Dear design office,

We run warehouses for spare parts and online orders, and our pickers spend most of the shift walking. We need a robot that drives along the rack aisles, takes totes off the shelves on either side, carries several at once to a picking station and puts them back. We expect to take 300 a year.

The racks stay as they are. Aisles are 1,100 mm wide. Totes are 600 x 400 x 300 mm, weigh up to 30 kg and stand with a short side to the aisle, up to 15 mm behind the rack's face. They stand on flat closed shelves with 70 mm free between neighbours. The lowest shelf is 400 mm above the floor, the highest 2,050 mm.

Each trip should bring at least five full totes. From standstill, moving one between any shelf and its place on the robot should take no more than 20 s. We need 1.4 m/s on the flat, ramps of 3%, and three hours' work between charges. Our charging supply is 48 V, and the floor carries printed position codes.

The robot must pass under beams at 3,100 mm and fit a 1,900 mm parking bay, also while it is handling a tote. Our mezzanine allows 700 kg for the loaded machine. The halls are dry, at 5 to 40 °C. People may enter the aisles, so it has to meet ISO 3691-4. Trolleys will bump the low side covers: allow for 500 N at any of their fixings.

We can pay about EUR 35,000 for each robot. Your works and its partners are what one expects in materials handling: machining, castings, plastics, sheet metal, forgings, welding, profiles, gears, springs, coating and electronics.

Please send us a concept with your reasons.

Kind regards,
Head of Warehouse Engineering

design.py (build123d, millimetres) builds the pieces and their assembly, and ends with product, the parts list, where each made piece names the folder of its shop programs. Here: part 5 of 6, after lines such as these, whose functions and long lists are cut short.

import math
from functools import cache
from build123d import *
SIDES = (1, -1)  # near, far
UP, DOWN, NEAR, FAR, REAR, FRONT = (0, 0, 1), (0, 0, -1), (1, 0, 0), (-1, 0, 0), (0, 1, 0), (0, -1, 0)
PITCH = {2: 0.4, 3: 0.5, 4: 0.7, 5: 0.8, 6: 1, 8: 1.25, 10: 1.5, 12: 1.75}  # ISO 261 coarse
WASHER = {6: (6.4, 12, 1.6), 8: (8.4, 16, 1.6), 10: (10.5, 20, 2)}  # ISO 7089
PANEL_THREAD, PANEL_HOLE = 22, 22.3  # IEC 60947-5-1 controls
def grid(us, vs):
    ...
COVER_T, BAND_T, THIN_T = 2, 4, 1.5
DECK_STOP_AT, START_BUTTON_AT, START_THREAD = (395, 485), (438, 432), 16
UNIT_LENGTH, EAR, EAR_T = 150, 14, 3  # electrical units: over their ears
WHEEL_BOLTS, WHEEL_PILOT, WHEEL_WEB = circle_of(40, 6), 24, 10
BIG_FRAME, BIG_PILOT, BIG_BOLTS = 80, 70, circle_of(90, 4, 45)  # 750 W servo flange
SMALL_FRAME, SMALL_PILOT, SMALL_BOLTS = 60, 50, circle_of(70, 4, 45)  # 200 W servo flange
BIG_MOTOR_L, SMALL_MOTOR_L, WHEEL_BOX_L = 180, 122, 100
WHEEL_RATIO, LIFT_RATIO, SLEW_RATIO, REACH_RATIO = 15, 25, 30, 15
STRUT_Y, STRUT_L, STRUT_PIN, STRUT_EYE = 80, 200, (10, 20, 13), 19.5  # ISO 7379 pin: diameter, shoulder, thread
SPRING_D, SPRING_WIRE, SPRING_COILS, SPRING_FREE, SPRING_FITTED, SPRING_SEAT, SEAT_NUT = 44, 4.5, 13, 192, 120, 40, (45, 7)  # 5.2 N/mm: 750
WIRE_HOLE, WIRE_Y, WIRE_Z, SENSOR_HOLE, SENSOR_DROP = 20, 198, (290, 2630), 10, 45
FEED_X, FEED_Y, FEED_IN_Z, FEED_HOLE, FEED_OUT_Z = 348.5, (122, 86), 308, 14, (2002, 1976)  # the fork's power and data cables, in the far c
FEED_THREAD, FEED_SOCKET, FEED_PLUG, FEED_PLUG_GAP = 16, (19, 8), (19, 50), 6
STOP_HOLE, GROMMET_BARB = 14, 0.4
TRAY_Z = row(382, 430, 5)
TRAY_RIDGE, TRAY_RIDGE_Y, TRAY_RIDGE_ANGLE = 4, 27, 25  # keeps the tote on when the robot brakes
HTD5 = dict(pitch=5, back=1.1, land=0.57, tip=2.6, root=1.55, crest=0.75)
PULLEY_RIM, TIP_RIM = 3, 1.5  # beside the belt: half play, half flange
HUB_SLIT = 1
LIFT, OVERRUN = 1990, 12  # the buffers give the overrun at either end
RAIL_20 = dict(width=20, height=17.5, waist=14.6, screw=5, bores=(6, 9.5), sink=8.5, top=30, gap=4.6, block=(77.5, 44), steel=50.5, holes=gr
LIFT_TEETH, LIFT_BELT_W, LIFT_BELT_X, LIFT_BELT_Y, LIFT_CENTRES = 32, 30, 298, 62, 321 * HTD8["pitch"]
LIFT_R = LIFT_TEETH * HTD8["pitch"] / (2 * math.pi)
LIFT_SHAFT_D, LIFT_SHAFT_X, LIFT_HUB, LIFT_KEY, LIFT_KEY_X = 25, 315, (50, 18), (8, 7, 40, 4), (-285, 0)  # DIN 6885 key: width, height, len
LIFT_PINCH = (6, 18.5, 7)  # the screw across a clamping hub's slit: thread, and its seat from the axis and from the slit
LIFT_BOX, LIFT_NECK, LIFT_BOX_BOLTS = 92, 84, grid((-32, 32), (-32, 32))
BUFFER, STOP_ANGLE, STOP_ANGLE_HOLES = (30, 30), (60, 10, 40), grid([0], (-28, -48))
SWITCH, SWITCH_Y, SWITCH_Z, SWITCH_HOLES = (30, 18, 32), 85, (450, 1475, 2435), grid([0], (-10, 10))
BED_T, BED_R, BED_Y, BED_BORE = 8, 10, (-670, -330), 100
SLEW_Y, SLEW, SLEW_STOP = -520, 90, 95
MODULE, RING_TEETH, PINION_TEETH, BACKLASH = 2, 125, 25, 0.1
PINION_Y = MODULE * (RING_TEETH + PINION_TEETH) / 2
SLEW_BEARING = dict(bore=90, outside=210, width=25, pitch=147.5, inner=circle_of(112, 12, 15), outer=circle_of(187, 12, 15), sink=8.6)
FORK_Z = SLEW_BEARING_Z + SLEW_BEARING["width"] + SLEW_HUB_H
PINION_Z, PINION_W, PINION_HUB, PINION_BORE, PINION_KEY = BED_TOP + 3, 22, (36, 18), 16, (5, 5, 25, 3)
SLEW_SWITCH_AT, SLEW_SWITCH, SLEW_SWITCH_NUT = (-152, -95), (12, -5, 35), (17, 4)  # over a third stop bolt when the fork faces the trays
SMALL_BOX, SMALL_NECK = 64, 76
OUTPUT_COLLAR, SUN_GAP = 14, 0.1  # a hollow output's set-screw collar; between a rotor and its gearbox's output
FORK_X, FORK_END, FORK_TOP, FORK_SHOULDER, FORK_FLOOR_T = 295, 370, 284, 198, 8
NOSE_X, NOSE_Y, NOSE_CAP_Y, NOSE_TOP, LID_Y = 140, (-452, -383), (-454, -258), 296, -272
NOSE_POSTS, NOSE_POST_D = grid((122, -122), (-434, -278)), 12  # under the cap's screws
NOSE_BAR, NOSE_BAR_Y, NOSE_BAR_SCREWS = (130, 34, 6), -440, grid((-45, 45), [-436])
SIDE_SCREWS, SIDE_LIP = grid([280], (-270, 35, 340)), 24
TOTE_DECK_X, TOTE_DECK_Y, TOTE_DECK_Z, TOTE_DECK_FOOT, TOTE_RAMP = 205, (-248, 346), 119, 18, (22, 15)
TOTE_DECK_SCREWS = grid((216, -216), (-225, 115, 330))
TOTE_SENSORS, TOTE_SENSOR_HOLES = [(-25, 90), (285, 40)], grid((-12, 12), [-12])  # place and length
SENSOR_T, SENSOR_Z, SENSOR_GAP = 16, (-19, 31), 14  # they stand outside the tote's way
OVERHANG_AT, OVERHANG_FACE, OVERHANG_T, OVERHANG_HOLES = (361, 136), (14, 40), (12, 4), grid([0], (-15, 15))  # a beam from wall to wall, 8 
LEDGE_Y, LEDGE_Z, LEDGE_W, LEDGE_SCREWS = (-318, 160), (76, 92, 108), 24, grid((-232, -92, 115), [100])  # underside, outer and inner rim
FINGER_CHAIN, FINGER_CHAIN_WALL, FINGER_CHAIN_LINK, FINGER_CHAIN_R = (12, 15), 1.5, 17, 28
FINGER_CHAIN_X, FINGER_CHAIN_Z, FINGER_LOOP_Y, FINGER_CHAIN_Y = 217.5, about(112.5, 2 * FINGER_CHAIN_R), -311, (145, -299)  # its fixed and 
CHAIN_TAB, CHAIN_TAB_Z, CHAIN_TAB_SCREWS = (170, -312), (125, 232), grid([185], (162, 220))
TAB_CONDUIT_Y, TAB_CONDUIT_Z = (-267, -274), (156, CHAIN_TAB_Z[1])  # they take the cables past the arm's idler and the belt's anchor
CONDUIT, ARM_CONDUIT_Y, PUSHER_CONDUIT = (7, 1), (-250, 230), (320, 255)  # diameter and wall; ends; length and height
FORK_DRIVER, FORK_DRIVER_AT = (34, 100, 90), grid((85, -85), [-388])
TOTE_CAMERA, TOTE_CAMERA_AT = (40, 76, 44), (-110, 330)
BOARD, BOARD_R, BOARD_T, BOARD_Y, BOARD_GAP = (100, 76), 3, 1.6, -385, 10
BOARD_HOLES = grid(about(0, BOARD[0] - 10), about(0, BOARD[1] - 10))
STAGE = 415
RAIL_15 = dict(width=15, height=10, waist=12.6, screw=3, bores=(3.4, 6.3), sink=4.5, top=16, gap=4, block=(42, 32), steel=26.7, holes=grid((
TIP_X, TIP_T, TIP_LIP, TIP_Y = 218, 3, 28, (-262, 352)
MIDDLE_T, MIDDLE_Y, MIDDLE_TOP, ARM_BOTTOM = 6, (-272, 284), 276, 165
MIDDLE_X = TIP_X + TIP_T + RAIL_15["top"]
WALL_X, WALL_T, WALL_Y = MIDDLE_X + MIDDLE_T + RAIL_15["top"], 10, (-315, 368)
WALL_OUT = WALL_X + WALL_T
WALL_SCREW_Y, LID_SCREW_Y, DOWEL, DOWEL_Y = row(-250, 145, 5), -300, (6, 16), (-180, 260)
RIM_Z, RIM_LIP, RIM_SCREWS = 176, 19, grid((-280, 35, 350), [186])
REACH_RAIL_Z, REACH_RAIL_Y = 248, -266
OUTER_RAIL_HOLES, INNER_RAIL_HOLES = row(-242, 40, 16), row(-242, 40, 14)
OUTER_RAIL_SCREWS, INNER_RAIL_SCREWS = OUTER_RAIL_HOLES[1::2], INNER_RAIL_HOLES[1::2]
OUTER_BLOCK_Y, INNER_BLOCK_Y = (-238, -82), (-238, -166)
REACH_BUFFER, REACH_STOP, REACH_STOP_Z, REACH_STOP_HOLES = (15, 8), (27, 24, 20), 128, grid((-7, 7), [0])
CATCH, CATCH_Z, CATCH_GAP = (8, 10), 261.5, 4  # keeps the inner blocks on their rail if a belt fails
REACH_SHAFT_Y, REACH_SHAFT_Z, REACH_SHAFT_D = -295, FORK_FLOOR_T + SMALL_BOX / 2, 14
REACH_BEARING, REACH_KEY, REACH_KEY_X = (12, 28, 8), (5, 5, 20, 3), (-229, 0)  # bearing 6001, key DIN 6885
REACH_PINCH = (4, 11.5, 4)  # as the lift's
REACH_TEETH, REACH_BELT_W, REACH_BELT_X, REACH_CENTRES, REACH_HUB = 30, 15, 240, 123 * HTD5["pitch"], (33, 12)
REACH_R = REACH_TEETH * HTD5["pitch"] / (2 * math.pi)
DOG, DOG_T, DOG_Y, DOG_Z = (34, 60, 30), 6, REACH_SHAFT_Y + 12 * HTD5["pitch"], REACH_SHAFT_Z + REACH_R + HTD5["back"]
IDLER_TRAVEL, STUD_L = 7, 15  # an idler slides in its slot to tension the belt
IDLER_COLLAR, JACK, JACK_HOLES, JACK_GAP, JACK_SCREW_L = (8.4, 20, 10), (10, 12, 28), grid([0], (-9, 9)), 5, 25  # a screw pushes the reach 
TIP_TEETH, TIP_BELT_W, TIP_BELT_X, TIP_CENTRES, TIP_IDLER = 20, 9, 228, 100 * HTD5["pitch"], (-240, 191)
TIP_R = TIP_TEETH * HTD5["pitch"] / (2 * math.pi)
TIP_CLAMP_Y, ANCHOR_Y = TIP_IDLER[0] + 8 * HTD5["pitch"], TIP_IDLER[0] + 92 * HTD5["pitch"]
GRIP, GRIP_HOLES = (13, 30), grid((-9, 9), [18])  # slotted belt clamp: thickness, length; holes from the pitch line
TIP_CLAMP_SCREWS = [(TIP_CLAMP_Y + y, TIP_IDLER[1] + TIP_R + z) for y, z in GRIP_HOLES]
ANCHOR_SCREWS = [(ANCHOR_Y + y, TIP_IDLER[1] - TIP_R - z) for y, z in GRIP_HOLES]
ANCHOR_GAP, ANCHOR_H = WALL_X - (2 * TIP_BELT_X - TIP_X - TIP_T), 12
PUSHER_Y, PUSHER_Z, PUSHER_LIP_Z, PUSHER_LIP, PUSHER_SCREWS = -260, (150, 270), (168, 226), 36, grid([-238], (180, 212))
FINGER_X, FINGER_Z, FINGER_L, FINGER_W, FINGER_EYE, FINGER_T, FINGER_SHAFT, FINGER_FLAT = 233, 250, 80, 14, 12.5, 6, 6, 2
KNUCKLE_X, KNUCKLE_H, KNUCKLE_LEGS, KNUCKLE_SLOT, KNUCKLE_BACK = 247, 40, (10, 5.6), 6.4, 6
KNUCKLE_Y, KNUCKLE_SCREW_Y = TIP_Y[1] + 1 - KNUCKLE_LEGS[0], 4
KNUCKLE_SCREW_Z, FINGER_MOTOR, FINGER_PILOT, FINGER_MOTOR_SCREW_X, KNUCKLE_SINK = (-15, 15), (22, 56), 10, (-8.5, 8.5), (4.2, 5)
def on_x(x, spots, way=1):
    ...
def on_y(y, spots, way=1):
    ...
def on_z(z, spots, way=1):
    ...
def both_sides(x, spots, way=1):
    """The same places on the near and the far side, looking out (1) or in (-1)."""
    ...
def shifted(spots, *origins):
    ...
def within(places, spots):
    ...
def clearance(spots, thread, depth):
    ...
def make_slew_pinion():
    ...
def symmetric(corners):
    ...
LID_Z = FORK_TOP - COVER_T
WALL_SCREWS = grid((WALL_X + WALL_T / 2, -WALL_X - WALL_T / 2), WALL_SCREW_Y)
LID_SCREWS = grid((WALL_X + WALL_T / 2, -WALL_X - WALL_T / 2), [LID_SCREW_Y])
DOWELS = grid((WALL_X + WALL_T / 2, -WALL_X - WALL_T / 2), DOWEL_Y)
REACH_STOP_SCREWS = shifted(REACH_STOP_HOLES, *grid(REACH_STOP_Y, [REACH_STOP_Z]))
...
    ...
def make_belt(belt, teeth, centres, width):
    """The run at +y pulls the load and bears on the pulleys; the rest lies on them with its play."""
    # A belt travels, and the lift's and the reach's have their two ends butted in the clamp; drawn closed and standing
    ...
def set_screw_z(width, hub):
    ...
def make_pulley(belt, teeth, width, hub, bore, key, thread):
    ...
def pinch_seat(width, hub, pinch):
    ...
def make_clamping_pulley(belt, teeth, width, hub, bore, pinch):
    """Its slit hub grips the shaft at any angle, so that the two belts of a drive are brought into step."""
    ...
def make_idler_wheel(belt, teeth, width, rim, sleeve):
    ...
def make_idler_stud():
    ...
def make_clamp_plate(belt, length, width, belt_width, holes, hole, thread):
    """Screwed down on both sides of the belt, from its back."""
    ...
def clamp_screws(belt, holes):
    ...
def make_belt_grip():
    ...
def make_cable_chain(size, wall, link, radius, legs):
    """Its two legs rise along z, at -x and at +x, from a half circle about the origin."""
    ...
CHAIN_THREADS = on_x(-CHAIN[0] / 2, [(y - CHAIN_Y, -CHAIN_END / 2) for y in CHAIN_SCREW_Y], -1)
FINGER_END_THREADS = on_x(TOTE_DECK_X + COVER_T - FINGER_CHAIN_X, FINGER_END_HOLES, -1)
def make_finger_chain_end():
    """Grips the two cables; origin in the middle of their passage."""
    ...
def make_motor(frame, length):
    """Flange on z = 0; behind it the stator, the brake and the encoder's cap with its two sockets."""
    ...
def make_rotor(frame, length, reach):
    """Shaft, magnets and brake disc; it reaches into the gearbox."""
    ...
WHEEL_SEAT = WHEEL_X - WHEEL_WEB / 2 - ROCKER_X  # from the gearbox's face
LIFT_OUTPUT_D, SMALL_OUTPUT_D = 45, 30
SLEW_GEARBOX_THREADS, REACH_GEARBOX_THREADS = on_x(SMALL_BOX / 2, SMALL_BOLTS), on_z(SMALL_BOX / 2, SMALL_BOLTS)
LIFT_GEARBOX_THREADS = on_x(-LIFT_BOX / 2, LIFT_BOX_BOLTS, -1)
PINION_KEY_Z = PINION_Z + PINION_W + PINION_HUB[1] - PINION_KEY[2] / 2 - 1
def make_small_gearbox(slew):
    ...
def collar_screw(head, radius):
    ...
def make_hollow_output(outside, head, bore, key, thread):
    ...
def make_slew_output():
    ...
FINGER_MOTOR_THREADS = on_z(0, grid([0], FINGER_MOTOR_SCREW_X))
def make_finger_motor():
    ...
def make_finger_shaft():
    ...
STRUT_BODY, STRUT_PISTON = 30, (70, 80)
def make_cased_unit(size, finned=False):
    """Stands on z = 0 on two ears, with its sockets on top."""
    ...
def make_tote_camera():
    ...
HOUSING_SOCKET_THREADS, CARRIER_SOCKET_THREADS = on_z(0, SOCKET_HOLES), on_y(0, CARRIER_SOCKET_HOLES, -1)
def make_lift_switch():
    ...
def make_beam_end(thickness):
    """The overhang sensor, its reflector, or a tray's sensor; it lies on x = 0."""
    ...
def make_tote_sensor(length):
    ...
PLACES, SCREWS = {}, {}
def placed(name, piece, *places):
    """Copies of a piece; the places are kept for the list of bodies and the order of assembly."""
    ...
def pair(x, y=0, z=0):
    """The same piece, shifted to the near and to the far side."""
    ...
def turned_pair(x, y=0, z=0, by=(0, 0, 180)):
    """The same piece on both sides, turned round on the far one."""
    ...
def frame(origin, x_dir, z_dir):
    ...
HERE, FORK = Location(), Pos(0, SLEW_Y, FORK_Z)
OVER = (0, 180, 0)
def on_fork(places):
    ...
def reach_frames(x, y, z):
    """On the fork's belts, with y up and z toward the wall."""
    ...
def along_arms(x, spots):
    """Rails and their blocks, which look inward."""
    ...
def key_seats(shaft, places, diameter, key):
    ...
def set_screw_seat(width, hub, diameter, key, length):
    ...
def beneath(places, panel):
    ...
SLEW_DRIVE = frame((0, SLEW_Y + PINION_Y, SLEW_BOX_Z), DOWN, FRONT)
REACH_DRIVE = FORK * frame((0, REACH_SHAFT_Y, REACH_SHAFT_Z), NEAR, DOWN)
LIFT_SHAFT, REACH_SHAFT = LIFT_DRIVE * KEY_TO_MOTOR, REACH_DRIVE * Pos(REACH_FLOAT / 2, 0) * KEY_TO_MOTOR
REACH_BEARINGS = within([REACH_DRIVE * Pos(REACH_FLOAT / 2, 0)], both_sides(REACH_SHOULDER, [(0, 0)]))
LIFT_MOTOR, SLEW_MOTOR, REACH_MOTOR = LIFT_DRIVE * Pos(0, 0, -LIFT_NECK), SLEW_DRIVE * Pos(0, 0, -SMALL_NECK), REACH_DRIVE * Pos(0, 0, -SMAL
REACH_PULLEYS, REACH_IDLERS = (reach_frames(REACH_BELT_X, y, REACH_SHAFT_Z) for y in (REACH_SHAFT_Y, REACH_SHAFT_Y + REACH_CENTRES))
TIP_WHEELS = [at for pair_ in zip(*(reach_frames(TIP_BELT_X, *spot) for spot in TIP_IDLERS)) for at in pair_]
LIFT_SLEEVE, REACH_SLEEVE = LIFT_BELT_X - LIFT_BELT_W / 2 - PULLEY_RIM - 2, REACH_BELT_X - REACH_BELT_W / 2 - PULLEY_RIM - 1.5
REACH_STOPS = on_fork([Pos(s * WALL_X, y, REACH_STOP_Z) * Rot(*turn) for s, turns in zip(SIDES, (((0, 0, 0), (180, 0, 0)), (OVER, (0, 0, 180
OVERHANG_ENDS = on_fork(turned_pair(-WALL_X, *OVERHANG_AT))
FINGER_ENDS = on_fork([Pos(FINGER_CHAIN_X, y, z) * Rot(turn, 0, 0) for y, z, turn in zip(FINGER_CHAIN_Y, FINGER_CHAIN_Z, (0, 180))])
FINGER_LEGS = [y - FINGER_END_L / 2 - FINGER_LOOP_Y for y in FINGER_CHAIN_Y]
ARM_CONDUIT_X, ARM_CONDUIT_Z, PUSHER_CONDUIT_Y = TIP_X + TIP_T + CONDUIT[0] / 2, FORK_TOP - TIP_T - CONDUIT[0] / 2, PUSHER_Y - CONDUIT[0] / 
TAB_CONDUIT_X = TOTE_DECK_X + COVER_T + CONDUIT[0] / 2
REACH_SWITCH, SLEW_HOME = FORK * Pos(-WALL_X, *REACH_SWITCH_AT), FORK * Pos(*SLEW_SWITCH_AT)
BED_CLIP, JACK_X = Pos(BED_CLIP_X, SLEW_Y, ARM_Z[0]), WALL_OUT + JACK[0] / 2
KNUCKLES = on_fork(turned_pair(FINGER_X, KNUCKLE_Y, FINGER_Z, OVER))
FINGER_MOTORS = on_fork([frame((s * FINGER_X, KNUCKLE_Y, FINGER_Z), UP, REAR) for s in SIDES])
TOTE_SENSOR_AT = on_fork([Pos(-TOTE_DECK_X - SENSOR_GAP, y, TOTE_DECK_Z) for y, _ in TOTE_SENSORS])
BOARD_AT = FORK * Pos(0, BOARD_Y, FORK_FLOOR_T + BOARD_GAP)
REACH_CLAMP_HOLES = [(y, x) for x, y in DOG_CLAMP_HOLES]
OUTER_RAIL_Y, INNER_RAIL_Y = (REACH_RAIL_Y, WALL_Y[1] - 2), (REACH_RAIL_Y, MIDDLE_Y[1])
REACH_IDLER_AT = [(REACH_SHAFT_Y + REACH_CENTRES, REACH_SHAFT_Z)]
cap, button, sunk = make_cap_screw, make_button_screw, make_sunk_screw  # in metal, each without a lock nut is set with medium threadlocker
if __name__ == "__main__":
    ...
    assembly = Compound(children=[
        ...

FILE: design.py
        *placed("Switch nut", make_sleeve(SLEW_SWITCH[0], *SLEW_SWITCH_NUT), SLEW_HOME * Pos(0, 0, FORK_FLOOR_T), beneath([SLEW_HOME], 0)),  # Switch nut

        *placed("Slew gearbox", make_small_gearbox(True), SLEW_DRIVE),  # Slew gearbox
        *placed("Slew output", make_slew_output(), SLEW_DRIVE),  # Slew output
        *placed("Slew motor", make_motor(SMALL_FRAME, SMALL_MOTOR_L), SLEW_MOTOR),  # Slew motor
        *placed("Slew rotor", make_rotor(SMALL_FRAME, SMALL_MOTOR_L, SMALL_NECK - SMALL_OUTPUT_D / 2 - SUN_GAP), SLEW_MOTOR),  # Slew rotor
        *placed("Slew pinion", make_slew_pinion(), Pos(0, SLEW_Y + PINION_Y, PINION_Z) * Rot(0, 0, 90)),  # Slew pinion
        *placed("Pinion key", make_key(PINION_KEY), key_seats(Pos(0, SLEW_Y + PINION_Y), [PINION_KEY_Z], PINION_BORE, PINION_KEY)),  # Pinion key
        *placed("Pinion set screw", make_set_screw(4, 8), on_y(SLEW_Y + PINION_Y + PINION_HUB[0] / 2, [(0, PINION_Z + PINION_W + PINION_HUB[1] / 2)])),  # Pinion set screw
        # ---- fork
        *placed("Fork floor", make_fork_floor(), FORK),  # Fork floor
        *placed("Gearbox screw", cap(5, 16), on_fork(on_z(0, GEARBOX_SCREWS, -1))),  # Gearbox screw
        *placed("Near wall", make_near_wall(), FORK * Pos(WALL_X, 0)),  # Near wall
        *placed("Far wall", make_far_wall(), FORK * Pos(-WALL_X, 0)),  # Far wall
        *placed("Wall screw", cap(5, 20), on_fork(on_z(0, WALL_SCREWS, -1))),  # Wall screw
        *placed("Wall dowel", make_dowel(*DOWEL), on_fork(on_z(0, DOWELS))),  # Wall dowel
        *placed("Tote deck", make_tote_deck(), FORK),  # Tote deck
        *placed("Tote deck screw", button(4, 10), on_fork(on_z(FORK_FLOOR_T + COVER_T, TOTE_DECK_SCREWS))),  # Tote deck screw
        *placed("Distance sensor", make_tote_sensor(TOTE_SENSORS[0][1]), TOTE_SENSOR_AT[0]),  # Distance sensor
        *placed("Mouth sensor", make_tote_sensor(TOTE_SENSORS[1][1]), TOTE_SENSOR_AT[1]),  # Mouth sensor
        *placed("Sensor spacer", make_sleeve(3.2, 6, SENSOR_GAP), within(TOTE_SENSOR_AT, on_x(0, TOTE_SENSOR_HOLES))),  # Sensor spacer
        *placed("Sensor screw", cap(3, 20), within(TOTE_SENSOR_AT, on_x(SENSOR_GAP + COVER_T, TOTE_SENSOR_HOLES))),  # Sensor screw
        *placed("Overhang sensor", make_beam_end(OVERHANG_T[0]), OVERHANG_ENDS[0]),  # Overhang sensor
        *placed("Reflector", make_beam_end(OVERHANG_T[1]), OVERHANG_ENDS[1]),  # Reflector
        *placed("Overhang screw", cap(3, 20), within(OVERHANG_ENDS[:1], on_x(OVERHANG_T[0], OVERHANG_HOLES))),  # Overhang screw
        *placed("Reflector screw", button(3, 12), within(OVERHANG_ENDS[1:], on_x(OVERHANG_T[1], OVERHANG_HOLES))),  # Reflector screw
        *placed("Cable ledge", make_cable_ledge(), FORK * Pos(TOTE_DECK_X, 0)),  # Cable ledge
        *placed("Ledge screw", button(3, 10), on_fork(on_x(TOTE_DECK_X + COVER_T, LEDGE_SCREWS))),  # Ledge screw
        *placed("Ledge nut", make_lock_nut(3), on_fork(on_x(TOTE_DECK_X - COVER_T, LEDGE_SCREWS, -1))),  # Ledge nut
        *placed("Finger chain", make_cable_chain(FINGER_CHAIN, FINGER_CHAIN_WALL, FINGER_CHAIN_LINK, FINGER_CHAIN_R, FINGER_LEGS), FORK * frame((FINGER_CHAIN_X, FINGER_LOOP_Y, sum(FINGER_CHAIN_Z) / 2), UP, REAR)),  # Finger chain
        *placed("Finger chain end", make_finger_chain_end(), FINGER_ENDS),  # Finger chain end
        *placed("Fixed end screw", button(3, 12), on_fork(on_x(TOTE_DECK_X - COVER_T, FIXED_END_SCREWS, -1))),  # Fixed end screw
        *placed("Tote camera", make_tote_camera(), FORK * Pos(*TOTE_CAMERA_AT, FORK_FLOOR_T) * Rot(0, 0, 90)),  # Tote camera
        *placed("Fork driver", make_cased_unit(FORK_DRIVER, True), on_fork([Pos(*at, FORK_FLOOR_T) for at in FORK_DRIVER_AT])),  # Fork driver
        *placed("Fork unit screw", cap(4, 10), on_fork(on_z(FORK_FLOOR_T + EAR_T, FORK_UNIT_SCREWS))),  # Fork unit screw
        *placed("Fork board", make_fork_board(), BOARD_AT),  # Fork board
        *placed("Board standoff", make_standoff(), within([BOARD_AT], on_z(-BOARD_GAP, BOARD_HOLES))),  # Board standoff
        *placed("Board screw", cap(3, 6), within([BOARD_AT], on_z(BOARD_T, BOARD_HOLES))),  # Board screw
        *placed("Near side cover", make_near_side_cover(), FORK),  # Near side cover
        *placed("Far side cover", make_far_side_cover(), FORK),  # Far side cover
        *placed("Side cover screw", button(4, 8), on_fork(on_z(-THIN_T, symmetric(SIDE_SCREWS), -1))),  # Side cover screw
        *placed("Near rim", make_near_rim(), FORK),  # Near rim
        *placed("Far rim", make_far_rim(), FORK),  # Far rim
        *placed("Rim screw", button(4, 10), on_fork(both_sides(WALL_OUT + THIN_T, RIM_SCREWS))),  # Rim screw
        *placed("Near corner cover", make_near_corner_cover(), FORK),  # Near corner cover
        *placed("Far corner cover", make_far_corner_cover(), FORK),  # Far corner cover
        *placed("Fork lid", make_fork_lid(), FORK * Pos(0, 0, LID_Z)),  # Fork lid
        *placed("Lid screw", button(4, 10), on_fork(on_z(FORK_TOP, LID_SCREWS))),  # Lid screw
        *placed("Nose post", make_nose_post(), on_fork(on_z(FORK_FLOOR_T, NOSE_POSTS))),  # Nose post
        *placed("Nose post screw", button(4, 16), on_fork(on_z(0, NOSE_POSTS, -1))),  # Nose post screw
        *placed("Nose cap", make_nose_cap(), FORK * Pos(0, sum(NOSE_CAP_Y) / 2, NOSE_TOP) * Rot(*OVER)),  # Nose cap
        *placed("Nose cap screw", button(4, 10), on_fork(on_z(NOSE_TOP, NOSE_POSTS))),  # Nose cap screw
        *placed("Nose panel", make_nose_panel(), FORK),  # Nose panel
        *placed("Nose bar", make_nose_bar(), FORK * Pos(0, NOSE_BAR_Y, -THIN_T - NOSE_BAR[2])),  # Nose bar
        *placed("Nose bar screw", sunk(4, 16), on_fork(on_z(-THIN_T - NOSE_BAR[2], NOSE_BAR_SCREWS, -1))),  # Nose bar screw
        # ---- reach drive
        *placed("Reach gearbox", make_small_gearbox(False), REACH_DRIVE),  # Reach gearbox
        *placed("Reach output", make_hollow_output(SMALL_OUTPUT_D, SMALL_BOX, REACH_SHAFT_D, REACH_KEY, 4), REACH_DRIVE),  # Reach output
        *placed("Reach collar screw", make_set_screw(4, 8), REACH_DRIVE * collar_screw(SMALL_BOX, REACH_SHAFT_D / 2 + 8)),  # Reach collar screw
        *placed("Reach motor", make_motor(SMALL_FRAME, SMALL_MOTOR_L), REACH_MOTOR),  # Reach motor
        *placed("Reach rotor", make_rotor(SMALL_FRAME, SMALL_MOTOR_L, SMALL_NECK - SMALL_OUTPUT_D / 2 - SUN_GAP), REACH_MOTOR),  # Reach rotor
        *placed("Reach shaft", make_reach_shaft(), REACH_SHAFT),  # Reach shaft
        *placed("Reach key", make_key(REACH_KEY), key_seats(REACH_SHAFT, REACH_KEY_X, REACH_SHAFT_D, REACH_KEY)),  # Reach key
        *placed("Bearing inner ring", make_sleeve(REACH_BEARING[0], 17.1, REACH_BEARING[2]), REACH_BEARINGS),  # Bearing inner ring
        *placed("Bearing outer ring", make_sleeve(17.3, *REACH_BEARING[1:]), REACH_BEARINGS),  # Bearing outer ring
        *placed("Wave washer", make_wave_washer(), REACH_BEARINGS[1] * Pos(0, 0, REACH_BEARING[2])),  # Wave washer
        *placed("Reach pulley", make_pulley(HTD5, REACH_TEETH, REACH_BELT_W, REACH_HUB, REACH_SHAFT_D, REACH_KEY, 4), REACH_PULLEYS[0]),  # Reach pulley
        *placed("Reach set screw", make_set_screw(4, 6), REACH_PULLEYS[0] * set_screw_seat(REACH_BELT_W, REACH_HUB, REACH_SHAFT_D, REACH_KEY, 6)),  # Reach set screw
        *placed("Far reach pulley", make_clamping_pulley(HTD5, REACH_TEETH, REACH_BELT_W, REACH_HUB, REACH_SHAFT_D, REACH_PINCH), REACH_PULLEYS[1]),  # Far reach pulley
        *placed("Reach hub screw", cap(REACH_PINCH[0], 12), REACH_PULLEYS[1] * pinch_seat(REACH_BELT_W, REACH_HUB, REACH_PINCH)),  # Reach hub screw
        *placed("Reach belt", make_belt(HTD5, REACH_TEETH, REACH_CENTRES, REACH_BELT_W), on_fork([frame((s * REACH_BELT_X, REACH_SHAFT_Y, REACH_SHAFT_Z), REAR, NEAR) for s in SIDES])),  # Reach belt
        *placed("Reach idler", make_idler_wheel(HTD5, REACH_TEETH, REACH_BELT_W, PULLEY_RIM, 18), REACH_IDLERS),  # Reach idler
        *placed("Reach idler sleeve", make_sleeve(8, 18, WALL_X - REACH_SLEEVE), within(REACH_IDLERS, [Pos(0, 0, REACH_SLEEVE - REACH_BELT_X)])),  # Reach idler sleeve
        *placed("Reach idler screw", cap(8, 35), on_fork(both_sides(WALL_OUT + IDLER_COLLAR[2], REACH_IDLER_AT))),  # Reach idler screw
        *placed("Reach idler washer", make_sleeve(*IDLER_COLLAR), on_fork(both_sides(WALL_OUT, REACH_IDLER_AT))),  # Reach idler washer
        *placed("Jack block", make_jack_block(), on_fork(pair(JACK_X, *JACK_AT))),  # Jack block
        *placed("Jack block screw", cap(4, 16), on_fork(both_sides(WALL_OUT + JACK[0], shifted(JACK_HOLES, JACK_AT)))),  # Jack block screw
        *placed("Jack screw", cap(4, JACK_SCREW_L), on_fork(on_y(JACK_AT[0] + JACK[1] / 2 + JACK_GAP - JACK_SCREW_L, grid((JACK_X, -JACK_X), JACK_AT[1:]), -1))),  # Jack screw
        *placed("Jack nut", make_nut(4), on_fork(on_y(JACK_AT[0] - JACK[1] / 2, grid((JACK_X, -JACK_X), JACK_AT[1:]), -1))),  # Jack nut
        *placed("Outer rail", make_rail(RAIL_15, OUTER_RAIL_Y, OUTER_RAIL_HOLES), along_arms(WALL_X, [(0, REACH_RAIL_Z)])),  # Outer rail
        *placed("Outer rail screw", cap(3, 12), on_fork(both_sides(WALL_X - RAIL_15["height"] + RAIL_15["sink"], grid(OUTER_RAIL_SCREWS, [REACH_RAIL_Z]), -1))),  # Outer rail screw
        *placed("Outer buffer", make_stud_post(REACH_BUFFER, 4, 6), within(REACH_STOPS, on_y(REACH_STOP[1] / 2, [(MIDDLE_X + MIDDLE_T / 2 - WALL_X, 0)]))),  # Outer buffer
        *placed("Reach stop", make_reach_stop(), REACH_STOPS),  # Reach stop
        *placed("Reach stop screw", cap(4, 20), on_fork(both_sides(WALL_OUT, REACH_STOP_SCREWS))),  # Reach stop screw
        *placed("Reach switch", make_lift_switch(), REACH_SWITCH),  # Reach switch
        *placed("Reach switch screw", cap(3, 35), within([REACH_SWITCH], on_x(SWITCH[0], SWITCH_HOLES))),  # Reach switch screw
        *placed("Anchor grip", make_belt_grip(), within(reach_frames(TIP_BELT_X, ANCHOR_Y, TIP_IDLER[1] - TIP_R), [Rot(180, 0, 0)])),  # Anchor grip
        *placed("Anchor spacer", make_anchor_spacer(), on_fork(pair(WALL_X - ANCHOR_GAP / 2, ANCHOR_Y, ANCHOR_SCREWS[0][1]))),  # Anchor spacer
        *placed("Anchor screw", cap(4, 45), on_fork(both_sides(WALL_OUT, ANCHOR_SCREWS))),  # Anchor screw
        # ---- middle arms
        *placed("Middle arm", make_middle_arm(), on_fork(pair(MIDDLE_X + MIDDLE_T / 2))),  # Middle arm
        *placed("Outer block", make_rail_block(RAIL_15), along_arms(WALL_X, grid(OUTER_BLOCK_Y, [REACH_RAIL_Z]))),  # Outer block
        *placed("Outer block screw", cap(3, 10), on_fork(both_sides(MIDDLE_X, block_screws(OUTER_BLOCK_Y), -1))),  # Outer block screw
        *placed("Belt dog", make_belt_dog(), on_fork(turned_pair(REACH_BELT_X, DOG_Y, DOG_Z))),  # Belt dog
        *placed("Dog screw", button(4, 12), on_fork(both_sides(MIDDLE_X + MIDDLE_T, DOG_SCREWS))),  # Dog screw
        *placed("Reach clamp", make_clamp_plate(HTD5, DOG[1], DOG[0], REACH_BELT_W, REACH_CLAMP_HOLES, clearance, 3), reach_frames(REACH_BELT_X, DOG_Y, REACH_SHAFT_Z + REACH_R)),  # Reach clamp
        *placed("Reach clamp screw", cap(3, 16), within(PLACES["Reach clamp"], clamp_screws(HTD5, REACH_CLAMP_HOLES))),  # Reach clamp screw
        *placed("Inner rail", make_rail(RAIL_15, INNER_RAIL_Y, INNER_RAIL_HOLES), along_arms(MIDDLE_X, [(0, REACH_RAIL_Z)])),  # Inner rail
        *placed("Inner rail screw", cap(3, 10), on_fork(both_sides(MIDDLE_X - RAIL_15["height"] + RAIL_15["sink"], grid(INNER_RAIL_SCREWS, [REACH_RAIL_Z]), -1))),  # Inner rail screw
        *placed("Inner buffer", make_stud_post(CATCH, 4, 6), on_fork(both_sides(MIDDLE_X, catch_spots(), -1))),  # Inner buffer
        *placed("Arm idler", make_idler_wheel(HTD5, TIP_TEETH, TIP_BELT_W, TIP_RIM, 12), TIP_WHEELS),  # Arm idler
        *placed("Arm idler stud", make_idler_stud(), TIP_WHEELS),  # Arm idler stud
        *placed("Stud washer", make_washer(6), on_fork(both_sides(MIDDLE_X + MIDDLE_T, TIP_IDLERS))),  # Stud washer
        *placed("Stud nut", make_lock_nut(6), on_fork(both_sides(MIDDLE_X + MIDDLE_T + WASHER[6][2], TIP_IDLERS))),  # Stud nut
        *placed("Arm belt", make_belt(HTD5, TIP_TEETH, TIP_CENTRES, TIP_BELT_W), on_fork([frame((s * TIP_BELT_X, *TIP_IDLER), REAR, NEAR) for s in SIDES])),  # Arm belt
        # ---- front arms and fingers
        *placed("Near front arm", make_near_front_arm(), FORK * Pos(TIP_X, 0)),  # Near front arm
        *placed("Far front arm", make_far_front_arm(), FORK * Pos(-TIP_X, 0)),  # Far front arm
        *placed("Inner block", make_rail_block(RAIL_15), along_arms(MIDDLE_X, grid(INNER_BLOCK_Y, [REACH_RAIL_Z]))),  # Inner block
        *placed("Inner block screw", button(3, 6), on_fork(both_sides(TIP_X, block_screws(INNER_BLOCK_Y), -1))),  # Inner block screw
        *placed("Arm grip", make_belt_grip(), reach_frames(TIP_BELT_X, TIP_CLAMP_Y, TIP_IDLER[1] + TIP_R)),  # Arm grip
        *placed("Arm grip screw", button(4, 12), on_fork(both_sides(TIP_X, TIP_CLAMP_SCREWS, -1))),  # Arm grip screw
        *placed("Pusher", make_pusher(), FORK),  # Pusher
        *placed("Pusher screw", button(3, 6), on_fork(both_sides(TIP_X - TIP_T, PUSHER_SCREWS, -1))),  # Pusher screw
        *placed("Arm conduit", make_arm_conduit(), on_fork(on_y(sum(ARM_CONDUIT_Y) / 2, grid((ARM_CONDUIT_X, -ARM_CONDUIT_X), [ARM_CONDUIT_Z])))),  # Arm conduit
        *placed("Pusher conduit", make_pusher_conduit(), on_fork(on_x(0, [(PUSHER_CONDUIT_Y, PUSHER_CONDUIT[1])]))),  # Pusher conduit
        *placed("Chain tab", make_chain_tab(), FORK),  # Chain tab
        *placed("Tab conduit", make_tab_conduit(), on_fork(on_z(sum(TAB_CONDUIT_Z) / 2, grid([TAB_CONDUIT_X], TAB_CONDUIT_Y)))),  # Tab conduit
        *placed("Chain tab screw", button(3, 6), on_fork(on_y(PUSHER_Y - TIP_T, CHAIN_TAB_SCREWS, -1))),  # Chain tab screw
        *placed("Moving end screw", button(3, 12), on_fork(on_x(TOTE_DECK_X + COVER_T - TIP_T, MOVING_END_SCREWS, -1))),  # Moving end screw
        *placed("Knuckle", make_knuckle(), KNUCKLES),  # Knuckle
        *placed("Knuckle screw", sunk(3, 10), on_fork(both_sides(TIP_X, KNUCKLE_SCREWS, -1))),  # Knuckle screw
        *placed("Finger motor", make_finger_motor(), FINGER_MOTORS),  # Finger motor
        *placed("Finger shaft", make_finger_shaft(), FINGER_MOTORS),  # Finger shaft
        *placed("Finger motor screw", cap(2, 8), within(KNUCKLES, on_y(KNUCKLE_LEGS[0] - KNUCKLE_SINK[1], grid(FINGER_MOTOR_SCREW_X, [0])))),  # Finger motor screw
        *placed("Finger", make_finger(), on_fork(pair(FINGER_X, KNUCKLE_Y + KNUCKLE_LEGS[0] + KNUCKLE_SLOT / 2, FINGER_Z))),  # Finger
    ])

    # ============================================================ the product
    def every(*names):
        return [f"{name}-{k + 1}" for name in names for k in range(len(PLACES[name]))]

    def at_side(s, *names):
        """The copies that lie on the near (1) or the far side (-1)."""
        return [f"{name}-{k + 1}" for name in names for k, at in enumerate(PLACES[name]) if at.position.X * s > 0]

    def point(at):
        return [round(v, 3) for v in at.position]

    def axis(at):
        return [round(v, 6) for v in at.z_axis.direction]

    def made(material, finish, *names):
        return {name: {"folder": name.lower().replace(" ", "_"), "material": material, "finish": finish} for name in names}

    def bought(what, material, finish, grams, *threads, **more):
        return {"bought": what, "material": material, "finish": finish, "grams": grams, **({"threads": sum(threads, [])} if threads else {}), **more}

    def thread(spots, d, depth, male=False, pitch=None):
        return [{"male": male, "d": d, "pitch": pitch or PITCH[d], "from": point(at), "to": point(at * Pos(0, 0, -depth))} for at in spots]

    def barrel(d):
        return thread([HERE], d, 14, True, 1)

    def nut(d, length, pitch=1):
        return thread([Pos(0, 0, length)], d, length, pitch=pitch)

    def pinch_thread(width, hub, pinch):
        d, across, seat = pinch
        return thread([pinch_seat(width, hub, pinch) * Pos(0, 0, -seat - HUB_SLIT / 2)], d, math.sqrt(hub[0] ** 2 / 4 - across ** 2) - HUB_SLIT / 2)

    def gearmotor(name, what, grams, case_threads=(), output_threads=()):
        parts = zip(("gearbox", "output", "motor", "rotor"), ("aluminium", "ground steel", "black paint", "ground steel"), grams, (case_threads, output_threads, (), ()))
        return {f"{name} {part}": bought(what, "steel", finish, g, *threads) for part, finish, g, threads in parts}

    def guide(rail):
        return thread(on_z(rail["top"], rail["holes"]), rail["screw"], rail["deep"] + 0.6)

    BLUE, GREY, DARK, SILVER, BLACK = "#1f7fb6 paint", "#88888d paint", "#5f6064 paint", "#c9c9cc paint", "#2b2c2e paint"
    STEEL, SHEET, STAINLESS, PLATE, ALLOY_SHEET, PROFILE = "mild steel S235", "steel DC01", "stainless steel 304", "aluminium 6061-T6", "aluminium 5052-H32", "aluminium 6063-T6"
    FRAME = ["Floor plate", "Side web", "Column foot", "Mast rib", "Cross rib", "Spine", "Camera shelf", "Bearing pad", "Stand", "Scanner shelf", "Outrigger", "Corner outrigger",
             "Housing post", "Strut guard", "Nose band", "Tail band"]
    CASTOR, WHEEL_UNIT, STRUT = "twin-wheel swivel castor 75, polyurethane, 250 kg", "drive wheel 150 x 50, polyurethane on cast iron, 600 kg", "shock absorber, 200 between eyes, for a coil spring"
    GUIDE_20, GUIDE_15 = "profile rail and carriages 20, 17.8 kN", "profile rail and carriages miniature 15, 4.61 kN"
    PILLOW, SLEW_RING = "pillow block UCP205, shaft 25", "bolted crossed roller bearing 90 x 210 x 25, sealed, static 76.8 kN"
    IDLER_8, IDLER_5, IDLER_STUD = (f"toothed idler {size} on sealed ball bearings" for size in ("HTD 8M, 32 teeth,", "HTD 5M, 30 teeth,", "HTD 5M, 20 teeth, with stud M6,"))
    FINGER_DRIVE, STOP = "planetary gear motor 22 mm, 24 V 6 W, 30 rpm, 1 N m, with encoder", "emergency stop button 22 mm, 40 mm head, twist release"
    BUSH, GRIP_NAME, PROXIMITY = "flanged polymer bush 20 x 23 x 15", "slotted belt clamp HTD 5M, 9 wide", "inductive proximity switch 24 V, 6 mm on all metals"
    SHOULDER = bought("shoulder screw ISO 7379 10 x 20, M8", "steel 12.9", "black steel", 27, thread([HERE], 8, STRUT_PIN[2], True))
    GROMMETS = {"Grommet": WIRE_HOLE, "Switch grommet": SENSOR_HOLE, "Cover grommet": STOP_HOLE, "Feed grommet": FEED_HOLE, "Chain grommet": WIRE_HOLE}
    LIMIT_SWITCH = "position switch 24 V with sprung roller lever, 5 N at the roller, two contacts"
    END_BUFFER = bought("polyurethane buffer 30 x 30, 80 Shore A, 20 J in 12, stud M8", "rubber", "black rubber", 40, thread([HERE], 8, STOP_ANGLE[1], True))
    SENSOR_THREADS = thread(on_x(0, TOTE_SENSOR_HOLES), 3, SENSOR_T)

    pieces = {
        **made(STEEL, GREY, *FRAME),
        **made(STEEL, BLACK, "Rocker", "Rocker hub"),
        **made(STEEL, "zinc steel", "Adjusting arm", "Tensioner", "Stop angle", "Carriage arm", "Carriage bed", "Electrics plate", "Nip guard", "Torque arm", "Torque lug", "Idler plate"),
        **made(STEEL, "blackened steel", "Buffer pad"),
        **made("steel C45", "blackened steel", "Pivot pin", "Lift shaft", "Reach shaft", "Ring gear", "Slew pinion"),
        **made("spring steel", "blackened steel", "Strut spring"),
        **made(SHEET, BLUE, "Skirt"),
        **made(SHEET, DARK, "Deck", "Deck well", "Camera hood", "Wheel hump"),
        **made(SHEET, BLACK, "Front panel", "Chain stay"),
        **made(SHEET, GREY, "Housing wall", "Housing top", "Housing hatch", "Isolator well", "Head hood", "Head end", "Head soffit", "Stop box", "Chain hanger"),
        **made(SHEET, SILVER, "Chain carrier"),
        **made(PROFILE, "anodised aluminium", "Near column", "Far column", "Tray beam", "Head beam", "Cable duct", "Carriage tie", "Belt dog"),
        **made(PLATE, "anodised aluminium", "Column cap", "Cheek", "Clamp base", "Slew hub", "Near wall", "Far wall", "Middle arm", "Knuckle", "Nose post", "Nose bar"),
        **made(PLATE, "anodised aluminium", "Reach stop", "Anchor spacer", "Jack block"),
        **made(PLATE, "dark grey anodised aluminium", "Fork floor"),
        **made(ALLOY_SHEET, BLUE, "Lower column cover", "Near side cover", "Far side cover", "Nose panel"),
        **made(ALLOY_SHEET, SILVER, "Near column cover", "Far column cover", "Near rim", "Far rim", "Near corner cover", "Far corner cover", "Fork lid", "Nose cap"),
        **made(STAINLESS, "stainless steel", "Tray", "Tray bracket", "Tote deck", "Cable ledge", "Near front arm", "Far front arm", "Pusher", "Finger"),
        **made(STAINLESS, "stainless steel", "Bracket end", "Mast shim", "Carriage shim", "Tie shim", "Chain tab", "Arm conduit", "Pusher conduit", "Tab conduit", "Socket plate"),
        **made("ABS", "#77787a plastic", "Tray corner"),
        **made("FR4", "green", "Fork board"),
        **{name: {"bought": standard} for name, standard in SCREWS.items()},
        "Castor plate": bought(CASTOR, "steel", "zinc steel", 420),
        "Castor fork": bought(CASTOR, "steel", "zinc steel", 680),
        "Castor wheel": bought(CASTOR, "polyurethane", "dark grey rubber", 450),
        "Pivot washer": bought("shaft end washer 10.5 x 32 x 6", "steel", "zinc steel", 34),
        "Lug washer": bought("heavy washer DIN 7349 6.4 x 17 x 3", "steel", "zinc steel", 4.6),
        "Inner bush": bought(BUSH, "acetal (POM)", "black plastic", 3),
        "Outer bush": bought(BUSH, "acetal (POM)", "black plastic", 3),
        **gearmotor("Wheel", f"servo gearmotor 48 V 750 W with brake, encoder and planetary gearbox {WHEEL_RATIO}:1", (1900, 1500, 2700, 1200),
                    [thread(on_z(0, BIG_BOLTS), 6, 16)], [thread(on_z(WHEEL_SEAT, WHEEL_BOLTS), 6, 14)]),
        **gearmotor("Lift", f"servo gearmotor 48 V 750 W with brake, multi-turn encoder and bevel planetary gearbox {LIFT_RATIO}:1", (3600, 900, 2700, 1250),
                    [thread(LIFT_GEARBOX_THREADS, 6, 14)], [thread([collar_screw(LIFT_BOX, LIFT_OUTPUT_D / 2)], 6, 10)]),
        **gearmotor("Slew", f"servo gearmotor 48 V 200 W with brake, multi-turn encoder and bevel planetary gearbox {SLEW_RATIO}:1", (1250, 510, 850, 480), [thread(SLEW_GEARBOX_THREADS, 5, 10)]),

        **gearmotor("Reach", f"servo gearmotor 48 V 200 W with brake, multi-turn encoder and bevel planetary gearbox {REACH_RATIO}:1", (1200, 330, 850, 480),
                    [thread(REACH_GEARBOX_THREADS, 5, 10)], [thread([collar_screw(SMALL_BOX, SMALL_OUTPUT_D / 2)], 4, 8)]),
        "Wheel hub": bought(WHEEL_UNIT, "cast iron", "black paint", 1850),
        "Wheel tread": bought(WHEEL_UNIT, "rubber", "dark grey rubber", 360),
        "Strut body": bought(STRUT, "steel", "black steel", 420, thread([Pos(0, 0, SPRING_SEAT + 10)], STRUT_BODY, 28, True, 1.5)),
        "Strut rod": bought(STRUT, "steel", "chrome", 230),
        "Spring seat": bought("self-locking slotted ring nut M30 x 1.5, 45 x 7", "steel", "zinc steel", 45, nut(STRUT_BODY, SEAT_NUT[1], 1.5)),
        "Lower strut pin": SHOULDER,
        "Upper strut pin": SHOULDER,
        "Plate spacer": bought("aluminium spacer 6.4 x 14 x 10", "aluminium", "aluminium", 3.3),
        "Servo driver": bought("servo driver 48 V, 20 A, 60 A peak, CANopen, with safe torque off, brake output and brake chopper", "aluminium", "black paint", 650),
        "Computer": bought("fanless navigation computer 24 V 35 W with inertial unit, CAN, Ethernet and Wi-Fi", "aluminium", "dark grey paint", 1200),
        "Safety controller": bought("two-channel safety controller 24 V 5 W", "PC", "yellow plastic", 500),
        "Converter": bought("DC-DC converter 48 V to 24 V, 350 W", "aluminium", "aluminium", 600),
        "Distribution block": bought("fused two-pole distribution block 48 V 150 A", "PA6", "grey plastic", 300),
        "Contactor": bought("safety contactor 48 V 150 A with mirror contact and 24 V coil", "PA6", "black plastic", 620),
        "Main fuse": bought("four-way fuse block 80 V with fuses of 125 A, 80 A, 40 A and 15 A", "PA6", "black plastic", 220),
        "Battery": bought("lithium iron phosphate battery 48 V 42 Ah, 160 A peak, with protection, thermistors and CAN", "steel", "black paint", 24000),
        "Scanner": bought("safety laser scanner 24 V 4 W, 275 degrees", "PC", "black plastic", 670),
        "Floor camera": bought("floor code camera 24 V 6 W with ring light", "aluminium", "black paint", 260),
        "Charging contacts": bought("two-pole charging contact block 60 V 60 A with pilot contact", "PA6", "black plastic", 600),
        "Charge contactor": bought("two-pole charging contactor 60 V 80 A with 24 V coil", "PA6", "black plastic", 380),
        "Precharge relay": bought("precharge relay 24 V with resistor 22 ohm 50 W", "PA6", "black plastic", 170),
        "Branch fuses": bought("fuse block 24 V with fuses of 4 A, 4 A and 3 A, and bus terminals", "PA6", "grey plastic", 140),
        "Standby supply": bought("DC standby supply 24 V 2 A with charger, fuse, terminals and NiMH pack of 0.8 Ah", "PA6", "grey plastic", 380),
        "Charging inlet": bought("touch-safe two-pole panel socket 22 mm, 60 V 40 A, keyed, with sprung cap", "PA6", "black plastic", 30, barrel(PANEL_THREAD)),
        "Inlet nut": bought("panel ring nut M22 x 1", "PA6", "black plastic", 2.3, nut(PANEL_THREAD, 6)),
        "Release switch": bought("key switch head 22 mm, two places, key held while it is on", "PA6", "black plastic", 45, barrel(PANEL_THREAD)),
        "Release contacts": bought("contact block 2 changeover and 2 NC, 24 V 3 A", "PA6", "black plastic", 45, nut(PANEL_THREAD, 14)),
        "Brake resistor": bought("aluminium-housed brake resistor 2 ohm, 200 W, 2 kW for 5 s", "aluminium", "aluminium", 520),
        "Housing socket": bought("battery connector 150 A with six signal contacts, socket and plug", "PA6", "grey plastic", 260, thread(HOUSING_SOCKET_THREADS, 4, 10)),
        "Power socket": bought("keyed panel socket M16 x 1, 60 V 20 A", "brass", "nickel", 24, barrel(FEED_THREAD)),
        "Data socket": bought("keyed panel socket M16 x 1, eight poles, 30 V 4 A", "brass", "nickel", 24, barrel(FEED_THREAD)),
        "Socket nut": bought("slim ring nut M16 x 1", "brass", "nickel", 5, nut(FEED_THREAD, 4)),
        "Power plug": bought("keyed cable plug M16 x 1, 60 V 20 A", "brass", "nickel", 35, nut(FEED_THREAD, 8)),
        "Data plug": bought("keyed cable plug M16 x 1, eight poles, 30 V 4 A", "brass", "nickel", 35, nut(FEED_THREAD, 8)),
        "Carriage socket": bought("keyed double coupler for power and data, with plugs, 60 V 20 A", "PA6", "black plastic", 70, thread(CARRIER_SOCKET_THREADS, 4, 10)),
        "Antenna": bought("Wi-Fi puck antenna 2.4 and 5 GHz, M16", "ABS", "black plastic", 35, barrel(START_THREAD)),
        "Antenna nut": bought("panel ring nut M16 x 1", "brass", "nickel", 10, nut(START_THREAD, 5)),
        "Start button": bought("push button 16 mm, 24 V", "PC", "black plastic", 10, barrel(START_THREAD)),
        "Start button nut": bought("panel ring nut M16 x 1", "brass", "nickel", 10, nut(START_THREAD, 5)),
        "Isolator knob": bought("isolator's operating head 22 mm, red", "PA6", "#d8222e plastic", 110, barrel(PANEL_THREAD)),
        "Isolator switch": bought("battery isolator switch 48 V 150 A", "PA6", "black plastic", 260, nut(PANEL_THREAD, 14)),
        "Stop button": bought(STOP, "PA6", "#d8222e plastic", 40, barrel(PANEL_THREAD)),
        "Stop collar": bought(STOP, "PA6", "#e2a11c plastic", 18),
        "Stop box spacer": bought("aluminium spacer 4.3 x 8 x 48.5", "aluminium", "aluminium", 4.7),
        **{name: bought(f"snap-in cable grommet for a hole of {hole}", "TPE", "black rubber", 0.04 * hole) for name, hole in GROMMETS.items()},
        "Cable holder": bought("screw-on twin cable clip for 9 and 8", "PA6", "black plastic", 7),
        "Bed clip": bought("screw-on stand-off twin cable clip for 9 and 8", "PA6", "black plastic", 14),
        "Stop contacts": bought("contact block 2 NC, 24 V 3 A", "PA6", "black plastic", 40, nut(PANEL_THREAD, 14)),
        "Lamp": bought("LED dome lamp 60 mm, 24 V 2 W, green", "PC", "#52e070 plastic", 45, barrel(PANEL_THREAD)),
        "Lamp nut": bought("panel ring nut M22 x 1", "PA6", "black plastic", 2.3, nut(PANEL_THREAD, 6)),
        "Front bumper": bought("safety contact edge 39 x 20 on an aluminium carrier, two channels, 1350 long", "rubber EPDM", "#303136 rubber", 900),
        "Rear bumper": bought("safety contact edge 39 x 20 on an aluminium carrier, two channels, 1450 long", "rubber EPDM", "#303136 rubber", 960),
        "Lift rail": bought(GUIDE_20, "bearing steel", "ground steel", 5400),
        "Lift block": bought(GUIDE_20, "bearing steel", "ground steel", 300, guide(RAIL_20)),
        "Lift buffer": END_BUFFER,
        "Top buffer": END_BUFFER,
        "Lift switch": bought(PROXIMITY, "PBT", "black plastic", 30),
        "Belt switch": bought(LIMIT_SWITCH, "PBT", "black plastic", 60),
        "Switch lever": bought(LIMIT_SWITCH, "steel", "zinc steel", 20),
        "Switch roller": bought(LIMIT_SWITCH, "PA6", "black plastic", 2.1),
        "Reach switch": bought(PROXIMITY, "PBT", "black plastic", 30),
        "Slew switch": bought("inductive proximity switch M12 x 1, 24 V, 6 mm", "brass", "nickel", 22, thread([Pos(0, 0, SLEW_SWITCH[2])], SLEW_SWITCH[0], SLEW_SWITCH[2] - SLEW_SWITCH[1], True, 1)),
        "Switch nut": bought("panel ring nut M12 x 1", "brass", "nickel", 3.8, nut(SLEW_SWITCH[0], SLEW_SWITCH_NUT[1])),
        "Torque bush": bought("rubber-metal bush 8.2 x 20 x 16, with steel sleeves", "steel", "black rubber", 18),
        "Lift key": bought("parallel key DIN 6885 A 8 x 7 x 40", "steel C45", "steel", 17),
        "Pillow block": bought(PILLOW, "cast iron", "dark grey paint", 720),
        "Pillow ring": bought(PILLOW, "bearing steel", "ground steel", 105, thread(on_z(17, [(16, 0)]), 6, 4.5)),
        "Lift pulley": bought("flanged steel pulley HTD 32-8M-30 with hub, keyed bore 25", "steel", "blackened steel", 1300,
                              thread(on_y(LIFT_HUB[0] / 2, [(0, set_screw_z(LIFT_BELT_W, LIFT_HUB))]), 6, 9)),
        "Far lift pulley": bought("flanged steel pulley HTD 32-8M-30 with slit clamping hub, bore 25, 80 N m", "steel", "blackened steel", 1290,
                                  pinch_thread(LIFT_BELT_W, LIFT_HUB, LIFT_PINCH)),
        "Lift belt": bought("timing belt HTD 8M, 30 wide, steel cords, 5392 long, each end in its own clamp", "rubber", "black rubber", 1050, flexible=True),
        "Lift idler": bought(IDLER_8, "aluminium", "aluminium", 480),
        "Lift idler sleeve": bought(IDLER_8, "steel", "steel", 155),
        "Lift clamp": bought("toothed clamp plate HTD 8M, 30 wide, ten teeth", "aluminium", "black anodised aluminium", 90),
        "Cable chain": bought("cable chain 22 x 30 inside, R 50, 76 links", "PA6", "#2a2a2d plastic", 1200),
        "Chain end": bought("end bracket for cable chain 22 x 30", "PA6", "#2a2a2d plastic", 24, thread(CHAIN_THREADS, 4, 12)),
        "Finger chain": bought("cable chain 9 x 9 inside, R 28, 31 links", "PA6", "#2a2a2d plastic", 50),
        "Finger chain end": bought("end bracket for cable chain 9 x 9, with strain relief", "PA6", "#2a2a2d plastic", 6, thread(FINGER_END_THREADS, 3, 12)),
        "Slew outer ring": bought(SLEW_RING, "bearing steel", "ground steel", 3041),
        "Slew inner ring": bought(SLEW_RING, "bearing steel", "ground steel", 1859, thread(on_z(SLEW_BEARING["width"], SLEW_BEARING["inner"]), 8, SLEW_BEARING["width"])),
        "Slew buffer": bought("stop bolt 20 x 46 with a polyurethane sleeve, stud M8", "steel", "black rubber", 70, thread([HERE], 8, BED_T, True)),
        "Slew post": bought("stop bolt 14 x 22, stud M8", "steel", "black steel", 29, thread([HERE], 8, FORK_FLOOR_T, True)),
        "Pinion key": bought("parallel key DIN 6885 A 5 x 5 x 25", "steel C45", "steel", 4.7),
        "Distance sensor": bought("laser distance sensor 24 V 2 W", "PC", "#3a3a3c plastic", 100, SENSOR_THREADS),
        "Mouth sensor": bought("photoelectric switch 24 V", "PC", "#1f4fa8 plastic", 40, SENSOR_THREADS),
        "Overhang sensor": bought("flat retro-reflective photoelectric switch 24 V, polarised, 2 m", "PC", "black plastic", 12),
        "Reflector": bought("prism reflector 14 x 40", "PC", "red plastic", 2.5),
        "Tray sensor": bought("flat photoelectric switch 24 V with background suppression, 200 mm", "PC", "black plastic", 12),
        "Sensor spacer": bought("aluminium spacer 3.2 x 6 x 14", "aluminium", "aluminium", 0.8),
        "Tote camera": bought("tote code camera 24 V 4 W with light", "aluminium", "black paint", 130),
        "Fork driver": bought("servo driver 48 V, 5 A, 15 A peak, CANopen, with current limit, safe torque off and brake output", "aluminium", "black paint", 280),
        "Board standoff": bought("hexagon standoff M3 x 10, male and female", "brass", "brass", 2.2, thread([HERE], 3, 6, True), thread([Pos(0, 0, BOARD_GAP)], 3, 7)),
        "Reach key": bought("parallel key DIN 6885 A 5 x 5 x 20", "steel C45", "steel", 3.7),
        "Bearing inner ring": {"bought": "BEARING 6001"},
        "Bearing outer ring": {"bought": "BEARING 6001"},
        "Reach pulley": bought("flanged aluminium pulley HTD 30-5M-15 with hub, keyed bore 14", "aluminium", "aluminium", 105,
                               thread(on_y(REACH_HUB[0] / 2, [(0, set_screw_z(REACH_BELT_W, REACH_HUB))]), 4, 7)),
        "Far reach pulley": bought("flanged aluminium pulley HTD 30-5M-15 with slit clamping hub, bore 14, 15 N m", "aluminium", "aluminium", 105,
                                   pinch_thread(REACH_BELT_W, REACH_HUB, REACH_PINCH)),
        "Wave washer": bought("wave washer 22 x 27.7 x 0.3 for a ball bearing 6001, three waves, free height 2.5", "spring steel", "blackened steel", 0.5, flexible=True),
        "Reach belt": bought("timing belt HTD 5M, 15 wide, 1380 long, ends butted in the clamp", "rubber", "black rubber", 75, flexible=True),
        "Reach idler": bought(IDLER_5, "aluminium", "aluminium", 85),
        "Reach idler sleeve": bought(IDLER_5, "steel", "steel", 48, nut(8, WALL_X - REACH_SLEEVE, PITCH[8])),
        "Reach idler washer": bought("steel spacer 8.4 x 20 x 10", "steel", "zinc steel", 20),
        "Reach clamp": bought("toothed clamp plate HTD 5M, 15 wide", "aluminium", "aluminium", 46),
        "Outer rail": bought(GUIDE_15, "bearing steel", "ground steel", 670),
        "Inner rail": bought(GUIDE_15, "bearing steel", "ground steel", 585),
        "Outer block": bought(GUIDE_15, "bearing steel", "ground steel", 59, guide(RAIL_15)),
        "Inner block": bought(GUIDE_15, "bearing steel", "ground steel", 59, guide(RAIL_15)),
        "Outer buffer": bought("polyurethane buffer 15 x 8, stud M4", "rubber", "black rubber", 4, thread([HERE], 4, 6, True)),
        "Inner buffer": bought("stop bolt 8 x 10, stud M4", "steel", "black steel", 4.5, thread([HERE], 4, 6, True)),
        **{name: bought(GRIP_NAME, "aluminium", "aluminium", 28, thread(on_z(TIP_X + TIP_T - TIP_BELT_X + GRIP[0], GRIP_HOLES), 4, GRIP[0])) for name in ("Anchor grip", "Arm grip")},
        "Arm idler": bought(IDLER_STUD, "aluminium", "aluminium", 22),
        "Arm idler stud": bought(IDLER_STUD, "steel", "steel", 16, thread([Pos(0, 0, MIDDLE_X - TIP_BELT_X + STUD_L)], 6, STUD_L - MIDDLE_T, True)),
        "Arm belt": bought("timing belt HTD 5M, 9 wide, endless, 1100 long", "rubber", "black rubber", 36, flexible=True),
        "Finger motor": bought(FINGER_DRIVE, "steel", "steel", 105, thread(FINGER_MOTOR_THREADS, 2, 4)),
        "Finger shaft": bought(FINGER_DRIVE, "steel", "ground steel", 5.5),
    }

    bodies = {
        "chassis": ["Floor plate-1"],
        "carriage": every("Lift block", "Cheek", "Lift block screw", "Clamp base", "Clamp base screw", "Lift clamp", "Lift clamp screw", "Carriage arm", "Carriage bed", "Carriage screw",
                          "Carriage tie", "Tie screw", "Cable holder", "Holder screw", "Chain carrier", "Carrier screw", "Lower chain screw", "Ring gear", "Slew outer ring", "Outer ring screw", "Slew buffer",
                          "Carriage shim", "Tie shim", "Bed clip", "Carriage socket", "Carriage socket screw", "Carriage dowel", "Buffer pad", "Pad screw") + ["Chain end-2"],
        "fork": every("Slew inner ring", "Slew hub", "Inner ring screw", "Slew post", "Slew gearbox", "Slew motor", "Fork floor", "Gearbox screw", "Near wall", "Far wall", "Wall screw",
                      "Tote deck", "Tote deck screw", "Distance sensor", "Mouth sensor", "Sensor spacer", "Sensor screw", "Cable ledge", "Ledge screw", "Ledge nut",
                      "Tote camera", "Fork driver", "Fork unit screw", "Fork board", "Board standoff",
                      "Board screw", "Near side cover", "Far side cover", "Side cover screw", "Near rim", "Far rim", "Rim screw", "Near corner cover", "Far corner cover", "Fork lid",
                      "Lid screw", "Nose post", "Nose post screw", "Nose cap", "Nose cap screw", "Nose panel", "Nose bar", "Nose bar screw", "Reach gearbox", "Reach motor",
                      "Bearing outer ring", "Reach belt", "Reach idler sleeve", "Reach idler screw", "Reach idler washer", "Jack block", "Jack block screw", "Jack screw", "Jack nut",
                      "Outer rail", "Outer rail screw", "Outer buffer", "Anchor grip", "Anchor spacer", "Anchor screw", "Wall dowel", "Reach stop", "Reach stop screw",
                      "Reach switch", "Reach switch screw", "Slew switch", "Switch nut", "Finger chain", "Fixed end screw", "Wave washer",
                      "Overhang sensor", "Reflector", "Overhang screw", "Reflector screw") + ["Finger chain end-1"],
        "front arms": every("Near front arm", "Far front arm", "Inner block", "Inner block screw", "Arm grip", "Arm grip screw", "Pusher", "Pusher screw", "Knuckle", "Knuckle screw",
                            "Finger motor", "Finger motor screw", "Arm conduit", "Pusher conduit", "Tab conduit", "Chain tab", "Chain tab screw", "Moving end screw") + ["Finger chain end-2"],
        "lift shaft": every("Lift output", "Lift collar screw", "Lift shaft", "Lift key", "Pillow ring", "Pillow set screw", "Lift pulley", "Lift set screw", "Far lift pulley", "Lift hub screw"),
        "slew pinion": every("Slew output", "Slew pinion", "Pinion key", "Pinion set screw"),
        "reach shaft": every("Reach output", "Reach collar screw", "Reach shaft", "Reach key", "Bearing inner ring", "Reach pulley", "Reach set screw", "Far reach pulley", "Reach hub screw"),
        **{f"{name.lower()} rotor": every(f"{name} rotor") for name in ("Lift", "Slew", "Reach")},
    }

    def hinge(name, on, at, way=None, moves=None, **more):
        return {"name": name, "type": "hinge", "on": on, "moves": moves or name, "at": point(at), "axis": way or axis(at), **more}

    def slide(name, on, moves, at, way, travel, **more):
        return {"name": name, "type": "slide", "on": on, "moves": moves, "at": point(at), "axis": way, "range": travel, **more}

    def belt(follows, drive, follower, driver, copy, ratio=1):
        return {"follows": follows, "drive": drive, "between": [follower, driver], "belt": copy, "ratio": ratio}

    def reducer(name, output, ratio, k=1):
        return {"follows": f"{output.removesuffix(' shaft').removesuffix(' pinion')} rotor", "drive": output, "ratio": ratio, "between": [f"{name} rotor-{k}", f"{name} output-{k}"], "unit": True}

    def drive(joint, name, watts, gain, speed, k=1, overload=3):
        """A servo gives its watts at 3000 rpm, and three times its torque at peak unless its driver limits it; the gearing passes on 90%."""
        rated = round(watts / (100 * math.pi) * gain * 0.9)
        return {"joint": joint, "by": [f"{name} motor-{k}", f"{name} rotor-{k}"], "rated": rated, "peak": round(overload * rated), "speed": round(speed), "brake": True}

    MOTOR_SPEED = 3000 * 6  # degrees a second
    TRAY_LIFT = [z + TRAY_RIDGE + 1 - FORK_Z - TOTE_DECK_Z for z in TRAY_Z]  # the fork's deck just above each tray's ridge
    LIFT_FEED, REACH_FEED, TIP_FEED = (-math.radians(r) for r in (LIFT_R, REACH_R, TIP_R))  # mm of belt for a degree
    lift_pulleys, reach_pulleys = every("Lift pulley", "Far lift pulley"), every("Reach pulley", "Far reach pulley")
    SLEW_GAIN = SLEW_RATIO * RING_TEETH / PINION_TEETH
    joints = [
        slide("lift", "chassis", "carriage", PLACES["Lift block"][0], UP, [0, LIFT]),
        hinge("slew", "carriage", FORK, moves="fork", range=[-SLEW, SLEW]),
        slide("reach", "fork", "near middle arm", PLACES["Outer block"][0], REAR, [0, STAGE], after={"lift": TRAY_LIFT[0]}),
        slide("far reach", "fork", "far middle arm", PLACES["Outer block"][2], REAR, [0, STAGE]),
        slide("second stage", "near middle arm", "front arms", PLACES["Inner block"][0], REAR, [0, STAGE]),
        hinge("lift shaft", "chassis", LIFT_SHAFT, NEAR),
        hinge("lift rotor", "chassis", LIFT_MOTOR),
        hinge("slew pinion", "fork", PLACES["Slew pinion"][0]),
        hinge("slew rotor", "fork", SLEW_MOTOR),
        hinge("reach shaft", "fork", REACH_SHAFT, NEAR),
        hinge("reach rotor", "fork", REACH_MOTOR),
    ]
    couples = [
        *[belt("lift shaft", "lift", lift_pulleys[k - 1], clamp, f"Lift belt-{k}", 1 / LIFT_FEED) for k, s in enumerate(SIDES, 1) for clamp in at_side(s, "Lift clamp")],
        belt("near lift idler", "lift shaft", "Lift idler-1", "Lift pulley-1", "Lift belt-1"),
        belt("far lift idler", "lift shaft", "Lift idler-2", "Far lift pulley-1", "Lift belt-2"),
        reducer("Lift", "lift shaft", LIFT_RATIO),
        {"follows": "slew pinion", "drive": "slew", "ratio": RING_TEETH / PINION_TEETH, "between": ["Slew pinion-1", "Ring gear-1"]},
        reducer("Slew", "slew pinion", SLEW_RATIO),
        belt("reach shaft", "reach", "Reach pulley-1", "Reach clamp-1", "Reach belt-1", 1 / REACH_FEED),
        belt("far reach", "reach shaft", "Reach clamp-2", "Far reach pulley-1", "Reach belt-2", REACH_FEED),
        reducer("Reach", "reach shaft", REACH_RATIO),
    ]
    drives = [
        drive("lift", "Lift", 750, LIFT_RATIO * 1000 / LIFT_R, math.radians(MOTOR_SPEED / LIFT_RATIO) * LIFT_R),
        drive("slew", "Slew", 200, SLEW_GAIN, MOTOR_SPEED / SLEW_GAIN),
        drive("reach", "Reach", 200, REACH_RATIO * 1000 / REACH_R, math.radians(MOTOR_SPEED / REACH_RATIO) * REACH_R, overload=1.5),  # 270 N at the tips neither tips the robot nor strips a belt
    ]
